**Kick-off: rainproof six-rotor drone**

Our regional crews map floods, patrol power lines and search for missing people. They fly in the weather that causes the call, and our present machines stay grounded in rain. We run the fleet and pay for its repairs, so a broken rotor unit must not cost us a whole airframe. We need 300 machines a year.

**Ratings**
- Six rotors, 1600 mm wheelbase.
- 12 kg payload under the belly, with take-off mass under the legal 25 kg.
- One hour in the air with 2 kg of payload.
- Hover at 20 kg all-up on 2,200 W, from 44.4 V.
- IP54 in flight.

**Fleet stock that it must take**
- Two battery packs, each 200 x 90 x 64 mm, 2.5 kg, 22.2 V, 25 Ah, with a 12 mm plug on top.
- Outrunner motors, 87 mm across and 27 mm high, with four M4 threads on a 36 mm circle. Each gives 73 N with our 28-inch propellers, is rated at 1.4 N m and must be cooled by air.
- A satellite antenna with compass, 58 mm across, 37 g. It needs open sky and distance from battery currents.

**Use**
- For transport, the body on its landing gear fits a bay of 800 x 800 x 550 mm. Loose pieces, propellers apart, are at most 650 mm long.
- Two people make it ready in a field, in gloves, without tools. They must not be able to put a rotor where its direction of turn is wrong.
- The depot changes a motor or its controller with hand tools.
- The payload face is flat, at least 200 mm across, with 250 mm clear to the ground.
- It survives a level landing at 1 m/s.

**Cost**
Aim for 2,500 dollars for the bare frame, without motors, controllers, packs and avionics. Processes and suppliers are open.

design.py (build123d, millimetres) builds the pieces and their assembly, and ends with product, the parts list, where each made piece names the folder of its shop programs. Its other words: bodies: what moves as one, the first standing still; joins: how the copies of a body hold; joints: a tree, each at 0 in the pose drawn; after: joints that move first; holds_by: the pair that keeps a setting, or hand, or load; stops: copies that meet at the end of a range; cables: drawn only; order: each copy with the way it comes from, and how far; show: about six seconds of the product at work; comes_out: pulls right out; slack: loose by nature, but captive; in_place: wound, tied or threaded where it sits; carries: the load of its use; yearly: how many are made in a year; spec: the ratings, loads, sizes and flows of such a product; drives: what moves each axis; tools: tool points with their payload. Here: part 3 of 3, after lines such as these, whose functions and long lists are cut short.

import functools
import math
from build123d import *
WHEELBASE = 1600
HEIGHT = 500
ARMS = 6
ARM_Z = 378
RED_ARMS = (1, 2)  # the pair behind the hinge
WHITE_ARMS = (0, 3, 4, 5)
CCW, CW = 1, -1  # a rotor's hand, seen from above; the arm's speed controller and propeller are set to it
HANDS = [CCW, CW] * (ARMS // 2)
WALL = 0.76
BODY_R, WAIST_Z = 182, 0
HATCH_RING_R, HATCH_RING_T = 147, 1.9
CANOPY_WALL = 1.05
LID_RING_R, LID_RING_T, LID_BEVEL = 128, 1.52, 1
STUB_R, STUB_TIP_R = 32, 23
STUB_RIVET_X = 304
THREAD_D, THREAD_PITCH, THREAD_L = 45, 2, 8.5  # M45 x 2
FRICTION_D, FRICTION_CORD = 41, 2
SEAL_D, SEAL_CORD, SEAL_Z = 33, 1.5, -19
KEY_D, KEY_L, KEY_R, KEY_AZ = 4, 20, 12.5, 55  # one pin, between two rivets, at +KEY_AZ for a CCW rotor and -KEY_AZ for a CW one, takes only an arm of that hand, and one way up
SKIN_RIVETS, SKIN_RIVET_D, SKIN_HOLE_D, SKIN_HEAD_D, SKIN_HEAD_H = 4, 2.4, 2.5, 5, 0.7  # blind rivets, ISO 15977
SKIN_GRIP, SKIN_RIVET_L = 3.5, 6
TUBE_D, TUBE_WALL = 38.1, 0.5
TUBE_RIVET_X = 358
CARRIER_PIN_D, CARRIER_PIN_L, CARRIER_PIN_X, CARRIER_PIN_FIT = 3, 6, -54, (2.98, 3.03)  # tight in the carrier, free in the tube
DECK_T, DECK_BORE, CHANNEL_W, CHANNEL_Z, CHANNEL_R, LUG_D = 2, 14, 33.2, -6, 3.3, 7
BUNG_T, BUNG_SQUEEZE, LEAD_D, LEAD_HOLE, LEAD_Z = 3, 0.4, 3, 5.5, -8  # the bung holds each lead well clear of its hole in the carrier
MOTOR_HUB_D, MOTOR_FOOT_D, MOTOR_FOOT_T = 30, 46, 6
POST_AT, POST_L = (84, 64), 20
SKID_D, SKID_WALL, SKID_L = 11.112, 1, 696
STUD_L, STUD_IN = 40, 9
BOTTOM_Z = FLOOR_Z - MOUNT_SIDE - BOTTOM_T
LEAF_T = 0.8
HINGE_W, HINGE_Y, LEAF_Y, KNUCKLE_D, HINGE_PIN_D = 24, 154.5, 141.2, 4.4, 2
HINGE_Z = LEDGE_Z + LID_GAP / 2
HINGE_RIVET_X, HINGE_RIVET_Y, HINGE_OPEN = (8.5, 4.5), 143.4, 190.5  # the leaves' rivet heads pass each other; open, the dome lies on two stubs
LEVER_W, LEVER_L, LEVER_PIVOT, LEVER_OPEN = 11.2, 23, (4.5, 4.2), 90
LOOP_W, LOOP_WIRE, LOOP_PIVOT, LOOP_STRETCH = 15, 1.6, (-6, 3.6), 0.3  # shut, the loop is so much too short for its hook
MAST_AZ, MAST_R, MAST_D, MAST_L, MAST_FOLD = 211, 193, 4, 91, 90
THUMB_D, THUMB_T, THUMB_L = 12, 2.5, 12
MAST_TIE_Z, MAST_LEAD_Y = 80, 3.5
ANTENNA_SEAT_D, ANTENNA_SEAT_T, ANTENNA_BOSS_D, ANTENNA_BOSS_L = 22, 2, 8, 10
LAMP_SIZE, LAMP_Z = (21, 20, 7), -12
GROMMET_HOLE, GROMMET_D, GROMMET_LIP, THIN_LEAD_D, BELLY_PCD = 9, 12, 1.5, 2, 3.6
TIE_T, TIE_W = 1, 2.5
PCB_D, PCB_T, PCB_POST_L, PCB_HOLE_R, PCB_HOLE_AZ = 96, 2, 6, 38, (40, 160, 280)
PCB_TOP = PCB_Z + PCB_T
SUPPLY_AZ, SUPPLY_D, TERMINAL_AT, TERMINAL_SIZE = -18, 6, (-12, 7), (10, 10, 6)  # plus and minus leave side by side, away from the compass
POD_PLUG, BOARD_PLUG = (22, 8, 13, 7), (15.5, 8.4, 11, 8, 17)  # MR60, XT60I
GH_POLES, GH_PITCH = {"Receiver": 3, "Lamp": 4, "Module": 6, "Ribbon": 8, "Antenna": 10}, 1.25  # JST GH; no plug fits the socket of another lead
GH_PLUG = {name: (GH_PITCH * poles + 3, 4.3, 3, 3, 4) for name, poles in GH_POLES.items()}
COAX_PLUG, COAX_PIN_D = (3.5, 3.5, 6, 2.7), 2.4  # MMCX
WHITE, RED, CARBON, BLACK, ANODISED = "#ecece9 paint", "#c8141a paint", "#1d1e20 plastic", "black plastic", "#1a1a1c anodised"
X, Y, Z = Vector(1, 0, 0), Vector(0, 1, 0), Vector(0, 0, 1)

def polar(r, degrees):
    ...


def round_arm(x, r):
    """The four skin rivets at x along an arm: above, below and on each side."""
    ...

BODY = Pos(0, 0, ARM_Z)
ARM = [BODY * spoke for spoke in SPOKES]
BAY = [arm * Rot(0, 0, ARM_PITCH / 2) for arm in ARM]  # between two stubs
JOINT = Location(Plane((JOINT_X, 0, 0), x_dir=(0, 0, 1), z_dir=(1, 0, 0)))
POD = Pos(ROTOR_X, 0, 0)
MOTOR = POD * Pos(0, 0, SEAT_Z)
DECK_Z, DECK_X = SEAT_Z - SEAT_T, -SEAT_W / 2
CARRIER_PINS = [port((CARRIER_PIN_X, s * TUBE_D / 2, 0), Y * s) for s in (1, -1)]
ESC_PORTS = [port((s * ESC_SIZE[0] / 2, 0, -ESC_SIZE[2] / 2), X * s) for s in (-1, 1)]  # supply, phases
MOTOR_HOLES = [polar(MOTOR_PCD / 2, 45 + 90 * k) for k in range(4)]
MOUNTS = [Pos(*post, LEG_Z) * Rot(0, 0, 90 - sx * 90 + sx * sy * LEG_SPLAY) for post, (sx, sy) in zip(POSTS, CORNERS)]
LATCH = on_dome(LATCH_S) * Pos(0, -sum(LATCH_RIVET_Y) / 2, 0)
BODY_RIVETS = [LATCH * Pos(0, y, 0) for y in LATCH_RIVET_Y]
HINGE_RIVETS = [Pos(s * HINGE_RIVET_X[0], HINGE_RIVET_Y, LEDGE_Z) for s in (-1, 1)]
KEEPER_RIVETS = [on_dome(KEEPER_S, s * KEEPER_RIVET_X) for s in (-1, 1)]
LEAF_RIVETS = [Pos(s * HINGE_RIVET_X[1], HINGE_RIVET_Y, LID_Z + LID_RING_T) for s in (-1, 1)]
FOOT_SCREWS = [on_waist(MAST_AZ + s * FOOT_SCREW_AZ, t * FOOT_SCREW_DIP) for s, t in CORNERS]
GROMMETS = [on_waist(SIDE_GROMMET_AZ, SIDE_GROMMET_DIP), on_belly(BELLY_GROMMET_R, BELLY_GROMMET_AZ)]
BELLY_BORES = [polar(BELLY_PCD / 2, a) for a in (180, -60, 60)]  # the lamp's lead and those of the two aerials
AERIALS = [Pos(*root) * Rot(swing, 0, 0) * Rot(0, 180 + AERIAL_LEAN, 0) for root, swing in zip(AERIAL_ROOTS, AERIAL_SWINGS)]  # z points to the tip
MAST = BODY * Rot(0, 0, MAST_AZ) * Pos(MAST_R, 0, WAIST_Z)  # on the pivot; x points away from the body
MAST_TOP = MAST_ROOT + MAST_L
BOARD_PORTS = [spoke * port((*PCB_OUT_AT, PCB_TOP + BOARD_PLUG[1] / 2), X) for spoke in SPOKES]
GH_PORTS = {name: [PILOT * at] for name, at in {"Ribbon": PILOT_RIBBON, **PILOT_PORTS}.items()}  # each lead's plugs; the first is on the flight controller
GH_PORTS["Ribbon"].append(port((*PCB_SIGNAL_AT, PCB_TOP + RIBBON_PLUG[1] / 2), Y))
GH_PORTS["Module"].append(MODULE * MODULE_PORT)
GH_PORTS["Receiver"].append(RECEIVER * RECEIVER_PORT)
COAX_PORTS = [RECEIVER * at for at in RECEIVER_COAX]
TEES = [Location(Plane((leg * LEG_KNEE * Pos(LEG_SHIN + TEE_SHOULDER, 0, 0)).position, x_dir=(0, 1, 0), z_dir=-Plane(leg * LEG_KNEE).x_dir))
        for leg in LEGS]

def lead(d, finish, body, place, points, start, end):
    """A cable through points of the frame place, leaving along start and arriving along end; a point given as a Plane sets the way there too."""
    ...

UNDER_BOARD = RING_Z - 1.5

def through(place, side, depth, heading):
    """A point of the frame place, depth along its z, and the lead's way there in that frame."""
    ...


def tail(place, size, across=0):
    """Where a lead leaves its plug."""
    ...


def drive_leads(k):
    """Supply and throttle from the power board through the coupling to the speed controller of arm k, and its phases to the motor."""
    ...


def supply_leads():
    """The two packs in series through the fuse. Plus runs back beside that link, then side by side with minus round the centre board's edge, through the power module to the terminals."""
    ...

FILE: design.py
def signal_leads():
    side, belly = GROMMETS
    ribbon, module, receiver, (antenna,), (lamp,) = ([tail(at, GH_PLUG[name]) for at in GH_PORTS[name]] for name in ("Ribbon", "Module", "Receiver", "Antenna", "Lamp"))
    mast, tie, lamp_bore = BODY.inverse() * MAST, -WALL - GROMMET_LIP - TIE_W, tuple(BELLY_BORES[0])[:2]
    return [lead(LEAD_D, BLACK, "frame", BODY, [ribbon[1], Plane((0, PCB_D / 2 - 2, PCB_TOP + 2), z_dir=Y), ribbon[0]], Y, Y),
            lead(LEAD_D, BLACK, "frame", BODY, [module[1], (68, 10, UNDER_BOARD), (54, 32, UNDER_BOARD), (36, 54, UNDER_BOARD), (36, 72, UNDER_BOARD), (39, 88, -28), module[0]],
                 polar(1, SUPPLY_AZ + 90), -X),
            lead(THIN_LEAD_D, BLACK, "frame", BODY, [receiver[1], (24, -64, -34), (17, -50, UNDER_BOARD), (5, -28, UNDER_BOARD + 1), (5, 0, UNDER_BOARD + 1.5), (5, 42, UNDER_BOARD), receiver[0]], X, Y),
            lead(LEAD_D, BLACK, ["mast"] * 2 + ["frame"] * 10, BODY,
                 [(mast * Pos(0, ANTENNA_SEAT_D / 2 + LEAD_D, MAST_TOP + ANTENNA_SEAT_T)).position, through(mast, (0, MAST_LEAD_Y), MAST_TIE_Z, -Z), through(side, (-22, 0), 17, X),
                  through(side, (0, 0), 2, -Z), through(side, (0, 0), -4, -Z), (-119, -104, -14), (-96, -96, -29),
                  (-50, -44, UNDER_BOARD), (-31, -18, UNDER_BOARD), (-24, 12, UNDER_BOARD), (-15, 46, UNDER_BOARD), antenna], -Z, Y),
            lead(THIN_LEAD_D, BLACK, "frame", BODY, [(0, -BODY_R, LAMP_Z - LAMP_SIZE[1] / 2), (-12, -169, -34), (-40, -156, -42), (-58, -138, -47), (-38, -124, -54),
                                                     through(belly, (lamp_bore[0], -9), 10, Y), through(belly, lamp_bore, 2, -Z), through(belly, lamp_bore, tie, -Z),
                                                     through(belly, (12, 0), tie - 13, X), (-2, -70, UNDER_BOARD), (0, -30, UNDER_BOARD + 1.5), (0, 18, UNDER_BOARD + 1.5), lamp], -Z, Y),
            *(lead(THIN_LEAD_D, BLACK, "frame", BODY, [tail(at, COAX_PLUG), through(belly, (bore.X + 9.5, bore.Y), tie - 10, -X),
                                                       through(belly, (bore.X, bore.Y), tie, Z), through(belly, (bore.X, bore.Y), 4, Z),
                                                       aerial.position + Vector(8, 2, 28), aerial.position], -Y, Plane(aerial).z_dir)
              for at, bore, aerial in zip(COAX_PORTS, BELLY_BORES[1:], AERIALS))]


# ================================================================ Product
def copies(name, *numbers):
    return [f"{name}-{n}" for n in numbers]


def each(name, count):
    return copies(name, *range(1, count + 1))


def of_arm(name, k, count=1):
    """The copies of a piece that go with arm k."""
    return copies(name, *range(k * count + 1, (k + 1) * count + 1))


def painted(name, k):
    return f"Red {name}-{RED_ARMS.index(k) + 1}" if k in RED_ARMS else f"White {name}-{WHITE_ARMS.index(k) + 1}"


def keyed(name, k):
    """The socket or plug that is keyed to the hand of rotor k."""
    n = HANDS[:k + 1].count(HANDS[k])
    return f"CW {name.lower()}-{n}" if HANDS[k] == CW else f"{name}-{n}"


def way(place, direction=Z):
    return [round(v, 5) for v in (place * Pos(direction)).position - place.position]


def put(names, direction, travel):
    return {"put": [names] if isinstance(names, str) else names, "from": list(direction), "travel": travel}


def put_along(name, places, travel, sign=1, first=1):
    """One step a copy, each along its own z."""
    return [put(f"{name}-{first + n}", way(at, Z * sign), travel) for n, at in enumerate(places)]


def motor(k):
    return of_arm("Motor base", k) + of_arm("Motor stator", k) + of_arm("Motor bearing", k, 2)


def plug_in(name, place, size, lift):
    """A plug goes in along its nose, from above or below."""
    return {"put": [name], "path": [way(place, Z * (size[3] + 0.5)), [0, 0, lift]]}


def arm_steps(k):
    n, out = k + 1, way(ARM[k], X)
    inward, rivets = way(ARM[k], -X), [ARM[k] * at for at in round_arm(TUBE_RIVET_X, TUBE_D / 2)]
    return [{"group": f"plug {n}", "steps": [{"put": [keyed("Plug", k)]}, put(f"Feed plug-{n}", inward, 30), put(f"Seal-{n}", inward, 40)]},
            {"group": f"tube {n}", "steps": [{"put": [f"Motor carrier-{n}"]}, put(f"Bung-{n}", inward, 40), put(painted("tube", k), inward, 40),
                                             *put_along("Carrier pin", [ARM[k] * at for at in CARRIER_PINS], 10, first=2 * k + 1)]},
            {"group": f"arm {n}", "steps": [
                {"put": [painted("pod", k)]},
                {**put(f"Motor seat-{n}", Z, 90), "turn": {"at": list((ARM[k] * POD * Pos(0, 0, DECK_Z - DECK_T)).position), "axis": out, "angle": 90}},
                put(f"@tube {n}", inward, 115), put(f"Collar-{n}", inward, 30), put(f"@plug {n}", inward, 60),
                *put_along("Arm rivet", rivets, 20, first=k * SKIN_RIVETS + 1),
                put(motor(k) + [f"Motor rotor-{n}"], Z, 50), put(of_arm("Motor screw", k, 4), -Z, 50),
                put(f"Speed controller-{n}", -Z, 40), put(of_arm("Controller screw", k, 2), -Z, 40),
                *(plug_in(f"{name}-{n}", ARM[k] * at, POD_PLUG, -40) for name, at in zip(("Controller plug", "Phase plug"), ESC_PORTS))]},
            put(f"@arm {n}", out, 60)]


def socket_steps(k):
    n, out = k + 1, way(ARM[k], X)
    return [{"group": f"socket {n}", "steps": [{"put": [keyed("Socket", k)]}, put(f"Key pin-{n}", out, 50), put(f"Feed socket-{n}", out, 50),
                                                put(f"Friction ring-{n}", out, 20)]},
            put(f"@socket {n}", out, 50),
            *put_along("Stub rivet", [ARM[k] * at for at in round_arm(STUB_RIVET_X, STUB_TIP_R)], 20, first=k * SKIN_RIVETS + 1)]


def electric_steps():
    """The power board comes with its sockets and terminals on it and goes on the three screws that stand in the floor; everything in the body is then plugged or screwed."""
    leads = [("Board", BOARD_PORTS, BOARD_PLUG), *((name, places, GH_PLUG[name]) for name, places in GH_PORTS.items()), ("Aerial", COAX_PORTS, COAX_PLUG)]
    return [{"group": "board", "steps": [{"put": ["Power board-1"]}, put([*each("Board socket", ARMS), *each("Terminal", 2), "Ribbon socket-1"], Z, 20)]},
            put("@board", Z, 120), put(each("Board nut", 3), Z, 120), put(each("Cable lug", 2), Z, 120), put(each("Terminal screw", 2), Z, 120),
            put(["Damper pad-1", "Power module-1", "Receiver-1"], Z, 120), put("Flight controller-1", Z, 120),
            *(plug_in(f"{name} plug-{n}", at, size, 120) for name, places, size in leads for n, at in enumerate(places, 1))]


def gear_steps():
    """Yokes, legs, tees and skids are bonded on a flat table and bolted on as one."""
    hoops = [{"group": f"hoop {yoke}", "steps": [{"put": [f"Leg yoke-{yoke}"]}, *(step for n in legs for step in (
        put(f"Leg-{n}", way(MOUNTS[n - 1], X), 50), put(f"Skid tee-{n}", way(TEES[n - 1], -Z), 30)))]} for yoke, legs in ((1, (1, 2)), (2, (3, 4)))]
    return [*hoops, {"group": "gear", "steps": [
        {"put": ["@hoop 1"]}, put(each("Skid", 2), -Y, SKID_L), put("@hoop 2", -Y, SKID_L / 2),
        put(copies("Skid cap", 1, 2), Y, 20), put(copies("Skid cap", 3, 4), -Y, 20)]}, put("@gear", -Z, 40)]


def made(folder, material, finish, **more):
    return {"folder": folder, "material": material, "finish": finish, **more}


def bought(name, finish, material, grams, **more):
    return {"bought": name, "finish": finish, "material": material, "grams": grams, **more}


def thread(male, d, pitch, start, end):
    return {"male": male, "d": d, "pitch": pitch, "from": list(start), "to": list(end)}


LAMINATE, NYLON = "phenolic laminate", "PA6-GF30"
POLYESTER = "PBT-GF30"  # for spigot and socket: it hardly swells in rain, so their fit holds
SHEET_ALLOY, ALLOY, HARD_ALLOY = "aluminium 5052-H32", "aluminium 6061-T6", "aluminium 7075-T6"
MOTOR_UNIT = "brushless outrunner motor 8108, 115 rpm/V, 44.4 V, 17 A rated, 31 A peak, coated windings"
HINGE_UNIT, LATCH_UNIT = "brass butt hinge 24 mm", "stainless over-centre draw latch 35 mm with keeper"
CONTACT_UNIT = "flanged, polarised three-pole blind-mate connector, 60 A, gold contacts"
AERIAL_UNIT = "2.4 GHz quarter-wave aerial on 150 mm of coaxial lead with an MMCX plug"
PASTE = "two-part structural epoxy resin, thickened to a gap-filling paste"
SOCKETS = [keyed("Socket", k) for k in range(ARMS)]
SOCKET_THREAD = thread(True, THREAD_D, THREAD_PITCH, (0, 0, 0), (0, 0, -THREAD_L))
ARM_PULL = 40
UNSCREWED = 360 * (ARM_PULL + 2) / THREAD_PITCH
FRAME_GRAMS = 2700
FITTED_GRAMS = ARMS * (225 + 50) + 2 * 2500 + 300  # motors and controllers, packs, avionics: my estimate

product = {
    "name": "Waterproof hexacopter, 1600 mm wheelbase",
    "yearly": 300,
    "pieces": {
        "Body shell": made("body_shell", SHEET_ALLOY, WHITE, inside=CARBON),
        "Belly shell": made("belly_shell", SHEET_ALLOY, WHITE, inside=CARBON),
        "Hatch ring": made("hatch_ring", SHEET_ALLOY, WHITE),
        "Canopy": made("canopy", "PC", WHITE),
        "Canopy ring": made("canopy_ring", SHEET_ALLOY, "#a9c4b6 paint"),
        "Gasket": made("gasket", "foam", "#c9c9c6 plastic"),  # extra-soft closed-cell EPDM sponge (ASTM D1056 2A0), about 15 kPa at this squeeze
        "Floor doubler": made("floor_doubler", LAMINATE, CARBON),
        "Floor pad": made("floor_pad", LAMINATE, CARBON),
        "Stub rib": made("stub_rib", LAMINATE, CARBON),
        "Ladder rib": made("ladder_rib", LAMINATE, CARBON),
        "Ring half": made("ring_half", LAMINATE, CARBON),
        "Centre board": made("centre_board", LAMINATE, CARBON),
        "Bottom board": made("bottom_board", HARD_ALLOY, ANODISED),
        "Motor seat": made("motor_seat", LAMINATE, CARBON),
        "Socket": made("socket", POLYESTER, BLACK, threads=[SOCKET_THREAD]),
        "CW socket": made("cw_socket", POLYESTER, BLACK, threads=[SOCKET_THREAD]),
        "Plug": made("plug", POLYESTER, BLACK),
        "CW plug": made("cw_plug", POLYESTER, BLACK),
        "Collar": made("collar", NYLON, BLACK, threads=[thread(False, THREAD_D, THREAD_PITCH, (0, 0, -THREAD_L), (0, 0, 0))]),
        "White tube": made("arm_tube", ALLOY, WHITE),
        "Red tube": made("arm_tube", ALLOY, RED),
        "Motor carrier": made("motor_carrier", ALLOY, ANODISED),
        "Bung": made("bung", "rubber EPDM", "black rubber"),
        "White pod": made("pod", "PC", WHITE, inside=CARBON),
        "Red pod": made("pod", "PC", RED, inside=CARBON),
        "Leg": made("leg", HARD_ALLOY, ANODISED),
        "Leg yoke": made("leg_yoke", HARD_ALLOY, ANODISED),
        "Skid tee": made("skid_tee", ALLOY, "aluminium"),
        "Skid": made("skid", HARD_ALLOY, ANODISED),
        "Mast foot": made("mast_foot", ALLOY, "aluminium"),
        "Mast knuckle": made("mast_knuckle", ALLOY, ANODISED),
        "Mast": made("mast", HARD_ALLOY, ANODISED),
        "Antenna seat": made("antenna_seat", ALLOY, ANODISED),
        "Power board": made("power_board", "FR4", "green plastic"),
        "Motor base": bought(MOTOR_UNIT, "#202124 paint", ALLOY, 40, threads=[thread(False, 4, 0.7, at, at + Z * MOTOR_FOOT_T) for at in MOTOR_HOLES]),
        "Motor stator": bought(MOTOR_UNIT, "#5a3018 paint", "copper", 98),
        "Motor bearing": bought(MOTOR_UNIT, "steel", "bearing steel 100Cr6", 7),
        "Motor rotor": bought(MOTOR_UNIT, "#202124 paint", ALLOY, 73),
        "Speed controller": bought("speed controller, 12 cells 44.4 V, 40 A, potted in its heat sink, IP67", "#303236 paint", ALLOY, 50),
        "Controller plug": bought("sealed three-pole plug MR60, 60 A, female", BLACK, "PA6", 4),
        "Phase plug": bought("sealed three-pole plug MR60, 60 A, male", BLACK, "PA6", 4),
        "Feed socket": bought(CONTACT_UNIT + ", female, floating", "yellow plastic", "PA6", 5),
        "Feed plug": bought(CONTACT_UNIT + ", male", "yellow plastic", "PA6", 5),
        "Board socket": bought("connector XT60IPW, 60 A with signal pin, for a circuit board", "yellow plastic", "PA6", 4),
        "Board plug": bought("plug XT60I, 60 A with signal pin", "yellow plastic", "PA6", 4),
        "Terminal": bought("screw terminal M5 for a circuit board, 16 pins, 190 A", "steel", "brass C360", 4.5, threads=[thread(False, 5, 0.8, (0, 0, 0), (0, 0, TERMINAL_SIZE[2]))]),
        "Cable lug": bought("crimp lug 10 mm2, M5", "steel", "copper", 3),
        "Ribbon socket": bought("connector JST GH, eight poles, for a circuit board", "white plastic", "PA6", 0.3),
        **{f"{name} plug": bought(f"plug JST GH, {poles} poles", "white plastic", "PA6", 0.2) for name, poles in GH_POLES.items()},
        "Battery pack": bought("lithium polymer battery, 6 cells, 22.2 V 25 Ah, with protection board and thermistor", "#26303c plastic", "PVC", 2500),
        "Battery plug": bought("anti-spark plug QS8-S, 110 A rated, 300 A peak", BLACK, "PA6", 18),
        "Main fuse": bought("MIDI fuse 150 A 58 V, bolted between two lugs and sleeved", BLACK, "PA6", 14),
        "Battery strap": bought("hook-and-loop strap 20 mm", BLACK, "fabric", 10),
        "Battery pad": bought("non-slip foam pad 6 mm, adhesive on one side", "grey plastic", "foam", 5),
        "Flight controller": bought("flight controller 5 V 3 W with gyroscopes, accelerometers, barometer and battery monitor inputs", "dark grey paint", ALLOY, 46),
        "Damper pad": bought("double-sided damping foam 2 mm", "grey plastic", "foam", 1),
        "Power module": bought("in-line power module, 14 cells, 200 A Hall current sensor, voltage divider and fused 5 V 3 A regulator, on 8 AWG tails", "dark grey paint", ALLOY, 45),
        "Receiver": bought("radio receiver 2.4 GHz 5 V with two MMCX aerial sockets", BLACK, "ABS", 12),
        "Aerial": bought(AERIAL_UNIT, "#d8d8d6 plastic", "PTFE", 0.2),
        "Aerial plug": bought("coaxial plug MMCX", "brass", "brass C360", 0.5),
        "Antenna": bought("satellite antenna with compass 5 V", "white plastic", "ASA", 37),
        "Status lamp": bought("status LED module 5 V 0.5 W", "#c4c4c2 plastic", "PC", 8),
        "Upper bed": bought(PASTE, BLACK, "resin", 0.4),
        "Lower bed": bought(PASTE, BLACK, "resin", 0.4),
        "Ladder bed": bought(PASTE, BLACK, "resin", 0.2),
        "Rim leaf": bought(HINGE_UNIT, "brass", "brass C260", 4.5),
        "Canopy leaf": bought(HINGE_UNIT, "brass", "brass C260", 2.5),
        "Latch base": bought(LATCH_UNIT, "stainless steel", "stainless steel 304", 1.5),
        "Latch lever": bought(LATCH_UNIT, "stainless steel", "stainless steel 304", 3.5),
        "Latch loop": bought(LATCH_UNIT, "stainless steel", "stainless spring steel 301", 1, flexible=True),
        "Keeper": bought(LATCH_UNIT, "blackened steel", "stainless steel 304", 1),
        "Eyelet": bought("brass eyelet 6 mm, closed end", "brass", "brass C260", 0.6),
        "Side grommet": bought("rubber grommet 9 x 3", "black rubber", "rubber EPDM", 0.5),
        "Belly grommet": bought("rubber grommet 9, three holes of 2", "black rubber", "rubber EPDM", 0.4),
        "Vent": bought("self-adhesive membrane vent 10 mm on a polyester carrier, IP67", "white plastic", "PET", 0.1),  # lets body and barometer breathe
        "Lead tie": bought("cable tie 2.5 mm", BLACK, "PA6", 0.1),
        "Mast tie": bought("cable tie 2.5 mm, natural", "white plastic", "PA6", 0.1),
        "Mast screw": bought(f"knurled thumb screw DIN 653 M3 x {THUMB_L}", ANODISED, "stainless steel 303", 2.8, threads=[thread(True, 3, 0.5, (0, 0, -THUMB_L / 2), (0, 0, -THUMB_L))]),
        "Skid cap": bought("rubber tube plug 11 mm", "black rubber", "rubber EPDM", 1),
        "Post": bought("hexagon spacer M4 x 20, aluminium", ANODISED, ALLOY, 1.6, threads=[thread(False, 4, 0.7, (0, 0, 0), (0, 0, POST_L))]),
        "Board spacer": bought("hexagon spacer M3 x 6, aluminium", "aluminium", ALLOY, 0.3, threads=[thread(False, 3, 0.5, (0, 0, 0), (0, 0, PCB_POST_L))]),
        "Seal": {"bought": f"ORING {SEAL_D}x{SEAL_CORD}"},
        "Friction ring": {"bought": f"ORING {FRICTION_D}x{FRICTION_CORD}"},  # dry; drags on the collar so that it can't shake loose
        "Key pin": {"bought": f"ISO2338 {KEY_D}x{KEY_L}", "finish": "stainless steel"},
        "Carrier pin": {"bought": f"ISO2338 {CARRIER_PIN_D}x{CARRIER_PIN_L}", "finish": "stainless steel"},  # flush, and shut in by the pod's neck
        "Stud": {"bought": f"ROD M4x{STUD_L}"},
        "Washer": {"bought": "ISO7089 M4"},
        "Lock nut": {"bought": "ISO10511 M4"},
        "Board nut": {"bought": "ISO10511 M3"},
        "Sealing washer": bought("bonded sealing washer M3, steel with an NBR lip", "stainless steel", "stainless steel 304", 0.2),
        # The blind rivets are set once the epoxy under them is hard, and are then sealed with it
        "Stub rivet": bought(f"blind rivet ISO 15977, {SKIN_RIVET_D} x {SKIN_RIVET_L}, black", ANODISED, SHEET_ALLOY, 0.2, set=True),
        "Arm rivet": bought(f"blind rivet ISO 15977, {SKIN_RIVET_D} x {SKIN_RIVET_L}, black", ANODISED, SHEET_ALLOY, 0.2, set=True),
        "Motor screw": {"bought": "ISO7380 M4x10"},
        "Controller screw": {"bought": "ISO7380 M3x12"},
        "Terminal screw": {"bought": "ISO7380 M5x6"},
        "Board screw": {"bought": "ISO7380 M4x10", "finish": "blackened steel"},
        "Mount screw": {"bought": "ISO7380 M4x12"},
        "Spacer screw": {"bought": "ISO7380 M3x16", "finish": "stainless steel"},
        "Foot screw": {"bought": "ISO7380 M3x5", "finish": "stainless steel"},
        "Body rivet": {"bought": f"RIVET 2x{WALL + LEAF_T:g}"},
        "Keeper rivet": {"bought": f"RIVET 2x{CANOPY_WALL + LEAF_T:g}", "finish": "blackened steel"},
        "Hinge rivet": {"bought": f"RIVET 2x{WALL + LEAF_T + HATCH_RING_T:g}", "finish": "blackened steel"},
        "Leaf rivet": {"bought": f"RIVET 2x{LID_RING_T + LEAF_T:g}", "finish": "blackened steel"},
    },
    "bodies": {
        "frame": ["Body shell-1"],
        "canopy": ["Canopy-1", "Canopy ring-1", "Canopy leaf-1", "Keeper-1", *each("Keeper rivet", 2), *each("Leaf rivet", 2)],
        "lever": ["Latch lever-1"],
        "loop": ["Latch loop-1"],
        "mast": ["Mast knuckle-1", "Mast-1", "Mast tie-1", "Antenna seat-1", "Antenna-1"],
        **{f"arm {k + 1}": [painted("tube", k), painted("pod", k), *motor(k), *of_arm("Arm rivet", k, SKIN_RIVETS), *of_arm("Motor screw", k, 4),
                            *of_arm("Carrier pin", k, 2), *of_arm("Controller screw", k, 2), keyed("Plug", k),
                            *(f"{name}-{k + 1}" for name in ("Seal", "Feed plug", "Motor carrier", "Bung", "Motor seat", "Speed controller",
                                                             "Controller plug", "Phase plug"))] for k in range(ARMS)},
        **{f"collar {k + 1}": of_arm("Collar", k) for k in range(ARMS)},
        **{f"rotor {k + 1}": of_arm("Motor rotor", k) for k in range(ARMS)},
    },
    "joins": [
        ["Belly shell-1", "Body shell-1", "weld"],  # TIG butt seam all round the waist
        ["Hatch ring-1", "Body shell-1", "weld"],  # spot welds
        *([name, "Body shell-1", "glue"] for name in ["Gasket-1", "Eyelet-1", "Mast foot-1", *each("Upper bed", ARMS), *SOCKETS]),
        *([name, "Belly shell-1", "glue"] for name in ["Floor doubler-1", "Status lamp-1", "Damper pad-1", "Receiver-1", "Vent-1", "Mast foot-1",
                                                       *each("Stub rib", ARMS), *each("Lower bed", ARMS), *each("Ladder bed", ARMS), *SOCKETS]),
        *([name, "Hatch ring-1", "glue"] for name in each("Upper bed", ARMS) + each("Ladder rib", ARMS)),
        *([f"{bed} bed-{n}", f"{rib} rib-{n}", "glue"] for bed, rib in (("Upper", "Stub"), ("Lower", "Stub"), ("Ladder", "Ladder")) for n in range(1, ARMS + 1)),
        *([name, "Floor doubler-1", "glue"] for name in each("Floor pad", 4) + each("Stub rib", ARMS)),
        *([f"Ring half-{1 if k in (5, 0, 1) else 2}", f"Stub rib-{k + 1}", "glue"] for k in range(ARMS)),
        *(join for k, n in enumerate(range(1, ARMS + 1)) for join in (
            [f"Key pin-{n}", keyed("Socket", k), "glue"], [f"Feed socket-{n}", keyed("Socket", k), "snap"],
            *([rivet, keyed("Socket", k), "stake"] for rivet in of_arm("Stub rivet", k, SKIN_RIVETS)),
            *([rivet, keyed("Plug", k), "stake"] for rivet in of_arm("Arm rivet", k, SKIN_RIVETS)),
            [f"Feed plug-{n}", keyed("Plug", k), "glue"], [keyed("Plug", k), painted("tube", k), "glue"], [f"Motor carrier-{n}", painted("tube", k), "glue"],
            *([pin, f"Motor carrier-{n}", "press"] for pin in of_arm("Carrier pin", k, 2)), [f"Bung-{n}", f"Motor carrier-{n}", "glue"],
            [painted("pod", k), painted("tube", k), "glue"], [f"Motor seat-{n}", painted("pod", k), "glue"],
            [f"Controller plug-{n}", f"Speed controller-{n}", "press"], [f"Phase plug-{n}", f"Speed controller-{n}", "press"],
            [f"Board socket-{n}", "Power board-1", "solder"], [f"Board plug-{n}", f"Board socket-{n}", "press"])),
        *([name, "Power board-1", "solder"] for name in ["Ribbon socket-1", *each("Terminal", 2)]),
        *([f"{name} plug-1", "Flight controller-1", "press"] for name in GH_PORTS),
        ["Ribbon plug-2", "Ribbon socket-1", "press"], ["Module plug-2", "Power module-1", "press"],
        *([name, "Receiver-1", "press"] for name in ["Receiver plug-2", *each("Aerial plug", 2)]),

        *(join for n, side in enumerate((1, 2, 2, 1), 1) for join in (
            [f"Leg-{n}", f"Leg yoke-{(n + 1) // 2}", "glue"], [f"Skid tee-{n}", f"Leg-{n}", "glue"], [f"Skid tee-{n}", f"Skid-{side}", "glue"],
            [f"Skid cap-{n}", f"Skid-{side}", "press"])),
        *(join for n in (1, 2) for join in (
            [f"Battery pad-{n}", "Centre board-1", "glue"], [f"Battery strap-{n}", "Centre board-1", "tie"],
            *([strap, f"Battery pack-{n}", "tie"] for strap in each("Battery strap", 2)),
            [f"Battery plug-{n}", f"Battery pack-{n}", "press"])),
        ["Canopy ring-1", "Canopy-1", "glue"], ["Mast-1", "Mast knuckle-1", "glue"], ["Antenna seat-1", "Mast-1", "glue"], ["Antenna-1", "Antenna seat-1", "glue"],
        ["Mast tie-1", "Mast-1", "tie"], ["Belly grommet-1", "Belly shell-1", "press"], ["Flight controller-1", "Damper pad-1", "glue"], ["Power module-1", "Floor pad-4", "glue"],
    ],
    "joints": [
        # A finger lifts the lever first and the loop then swings off its hook; for the lever's full range the loop is set aside first
        {"name": "latch", "type": "hinge", "on": "frame", "moves": "lever", "at": list((BODY * LATCH * Pos(0, *LEVER_PIVOT)).position),
         "axis": [-1, 0, 0], "range": [0, LEVER_OPEN], "after": {"latch loop": 100}, "holds_by": ["Latch loop-1", "Keeper-1"]},
        {"name": "latch loop", "type": "hinge", "on": "lever", "moves": "loop", "at": list((BODY * LATCH * Pos(0, *LOOP_PIVOT)).position),
         "axis": [1, 0, 0], "range": [0, 180], "slack": True},
        {"name": "canopy", "type": "hinge", "on": "frame", "moves": "canopy", "at": [0, HINGE_Y, ARM_Z + HINGE_Z], "axis": [-1, 0, 0],
         "range": [0, HINGE_OPEN], "after": {"latch": LEVER_OPEN, "latch loop": 180}, "holds_by": "hand"},
        {"name": "mast", "type": "hinge", "on": "frame", "moves": "mast", "at": list(MAST.position), "axis": way(MAST, Y),
         "range": [0, MAST_FOLD], "holds_by": ["Mast screw-1", "Mast knuckle-1"]},
        *(joint for k, n in enumerate(range(1, ARMS + 1)) for joint in (
            {"name": f"arm {n}", "type": "slide", "on": "frame", "moves": f"arm {n}", "at": list((ARM[k] * JOINT).position), "axis": way(ARM[k], X),
             "range": [0, ARM_PULL], "after": {f"collar {n}": UNSCREWED}, "comes_out": True},
            {"name": f"collar {n}", "type": "screw", "on": "frame", "moves": f"collar {n}", "at": list((ARM[k] * JOINT).position),
             "axis": way(ARM[k], X), "pitch": THREAD_PITCH, "range": [0, UNSCREWED], "comes_out": True},
            {"name": f"rotor {n}", "type": "hinge", "on": f"arm {n}", "moves": f"rotor {n}", "at": list((ARM[k] * MOTOR).position), "axis": [0, 0, HANDS[k]]})),
    ],
    "stops": [*({"joint": "canopy", "at": angle, "between": ["Canopy-1", "Body shell-1"]} for angle in (0, HINGE_OPEN)),
              *({"joint": "mast", "at": angle, "between": ["Mast knuckle-1", "Mast foot-1"]} for angle in (0, MAST_FOLD))],
    "drives": [{"joint": f"rotor {n}", "by": [f"Motor stator-{n}", f"Motor rotor-{n}"], "rated": 1.4, "peak": 2.5, "speed": 30600, "brake": False}
               for n in range(1, ARMS + 1)],
    "tools": [{"on": "Bottom board-1", "at": [0, 0, ARM_Z + BOTTOM_Z], "payload_kg": 12}],  # 36 N and 1.3 N m a rotor in hover
    # 44.4 V, 102 A rated, 186 A peak: two packs in series through a 150 A fuse, 8 AWG through the power module to two screw terminals on the power board.
    # Drives 1 to 6: 16 AWG plus and minus from an XT60I on the board, through the coupling's connector, to the 40 A speed controller in the pod;
    # three 16 AWG phases from there to the motor, on a plug of their own; no brake or encoder.
    # 5 V 3 A from the power module, on six poles (twice 5 V, pack current, pack voltage, twice ground) to the flight controller,
    # which warns at 3.6 V a cell and lands at 3.4, before a pack's protection opens. It feeds the receiver (three poles: 5 V, S.Bus, ground),
    # the status lamp (four: 5 V, I2C, ground) and the antenna with compass (ten: 5 V, serial, I2C, arming switch, buzzer, ground).
    # Radio: two coaxial leads from the receiver through the belly grommet to two aerials that hang below hull and bottom board, nearly square to each other.
    # Throttle: one ribbon of eight poles from the flight controller to the power board, which hands one screened line to each speed controller, beside its supply.
    # Stop: disarming by radio cuts all six throttles; pulling either battery plug cuts the supply.
    "cables": [*(cable for k in range(ARMS) for cable in drive_leads(k)), *supply_leads(), *signal_leads()],
    "order": [
        {"put": ["Body shell-1"]}, put("Hatch ring-1", -Z, 60), put("Belly shell-1", -Z, 60),
        put("Side grommet-1", way(GROMMETS[0]), 15), put("Belly grommet-1", way(GROMMETS[1]), 15), put("Eyelet-1", Z, 15), put("Vent-1", Z, 120),
        put(["Rim leaf-1", "Canopy leaf-1"], Z, 30), *put_along("Hinge rivet", HINGE_RIVETS, 10, -1),
        put("Mast foot-1", way(MAST, X), 20), *({"put": [f"Foot screw-{n}"], "path": [way(at, Z * -10), way(MAST, X * -70), [0, 0, 120]]} for n, at in enumerate(FOOT_SCREWS, 1)),
        *({"put": [f"Ladder rib-{k + 1}"], "path": [way(BAY[k], X * -20), [0, 0, 120]]} for k in range(ARMS)),
        *({"put": [f"Stub rib-{k + 1}"], "path": [way(ARM[k], X * -85), [0, 0, 120]]} for k in range(ARMS)),
        put("Floor doubler-1", Z, 120), put(each("Floor pad", 4), Z, 120),
        {"put": [*each("Upper bed", ARMS), *each("Lower bed", ARMS), *each("Ladder bed", ARMS)], "in_place": "poured"},
        put(each("Board spacer", 3), Z, 120), put(each("Sealing washer", 3), -Z, 20), put(each("Spacer screw", 3), -Z, 30),
        *(step for k in range(ARMS) for step in socket_steps(k)),
        *gear_steps(), put(each("Mount screw", 4), Z, 120),
        *electric_steps(),
        put(each("Post", 4), Z, 120), put(each("Stud", 4), -Z, 60), put("Bottom board-1", -Z, 30), put(each("Washer", 4), -Z, 20), put(each("Lock nut", 4), -Z, 20),
        {"put": ["Lead tie-1"], "in_place": "tied"}, put(each("Ring half", 2), Z, 120), put("Centre board-1", Z, 120), put(each("Board screw", 4), Z, 120),
        # The open straps are threaded before the centre board is screwed down, and closed here
        put(each("Battery pad", 2), Z, 120), put(each("Battery pack", 2), Z, 120), {"put": each("Battery strap", 2), "in_place": "threaded"},
        {"put": each("Battery plug", 2), "path": [[16, 0, 0], [0, 0, 60]]}, put("Main fuse-1", Z, 30),
        put("Gasket-1", Z, 30), put("Canopy ring-1", Z, 30), *put_along("Leaf rivet", LEAF_RIVETS, 10), put("Canopy-1", Z, 60),
        put(["Latch base-1", "Latch lever-1", "Latch loop-1", "Keeper-1"], way(LATCH), 30),
        *put_along("Body rivet", BODY_RIVETS, 10, -1), *put_along("Keeper rivet", KEEPER_RIVETS, 10),
        put("Mast knuckle-1", Z, 30), put("Mast screw-1", way(MAST, Y), 15), put("Mast-1", Z, 30), put("Antenna seat-1", Z, 20), put("Antenna-1", Z, 20),
        {"put": ["Mast tie-1"], "in_place": "tied"},
        put("Status lamp-1", -Y, 20), put(each("Aerial", 2), -Z, 20),
        *(step for k in range(ARMS) for step in arm_steps(k)),
    ],
    "show": [
        {"move": {f"rotor {n}": 1080 for n in range(1, ARMS + 1)}, "seconds": 2.5, "steady": True},
        {"move": {"latch": 45, "latch loop": 66}, "seconds": 0.2},
        {"move": {"latch": LEVER_OPEN, "latch loop": 125}, "seconds": 0.2},
        {"move": {"latch loop": 180}, "seconds": 0.2},
        {"move": {"canopy": 115}, "seconds": 1.2},
        {"move": {"collar 6": UNSCREWED, "mast": MAST_FOLD}, "seconds": 1},
        {"move": {"arm 6": ARM_PULL}, "seconds": 0.6},
    ],
    "carries": [{"on": ["Bottom board-1"], "newtons": 120}],
    # The watts are those of hovering at 20 kg, the hour that of flying with 2 kg of payload.
    "spec": {"size": [WHEELBASE + 105, None, HEIGHT], "grams": FRAME_GRAMS + FITTED_GRAMS, "volts": 44.4, "watts": 2200, "ip": 54, "run_hours": 1,
             "loads": [{"on": "Motor seat-1", "newtons": 73, "way": [0, 0, 1]}]},  # a motor's full thrust
}
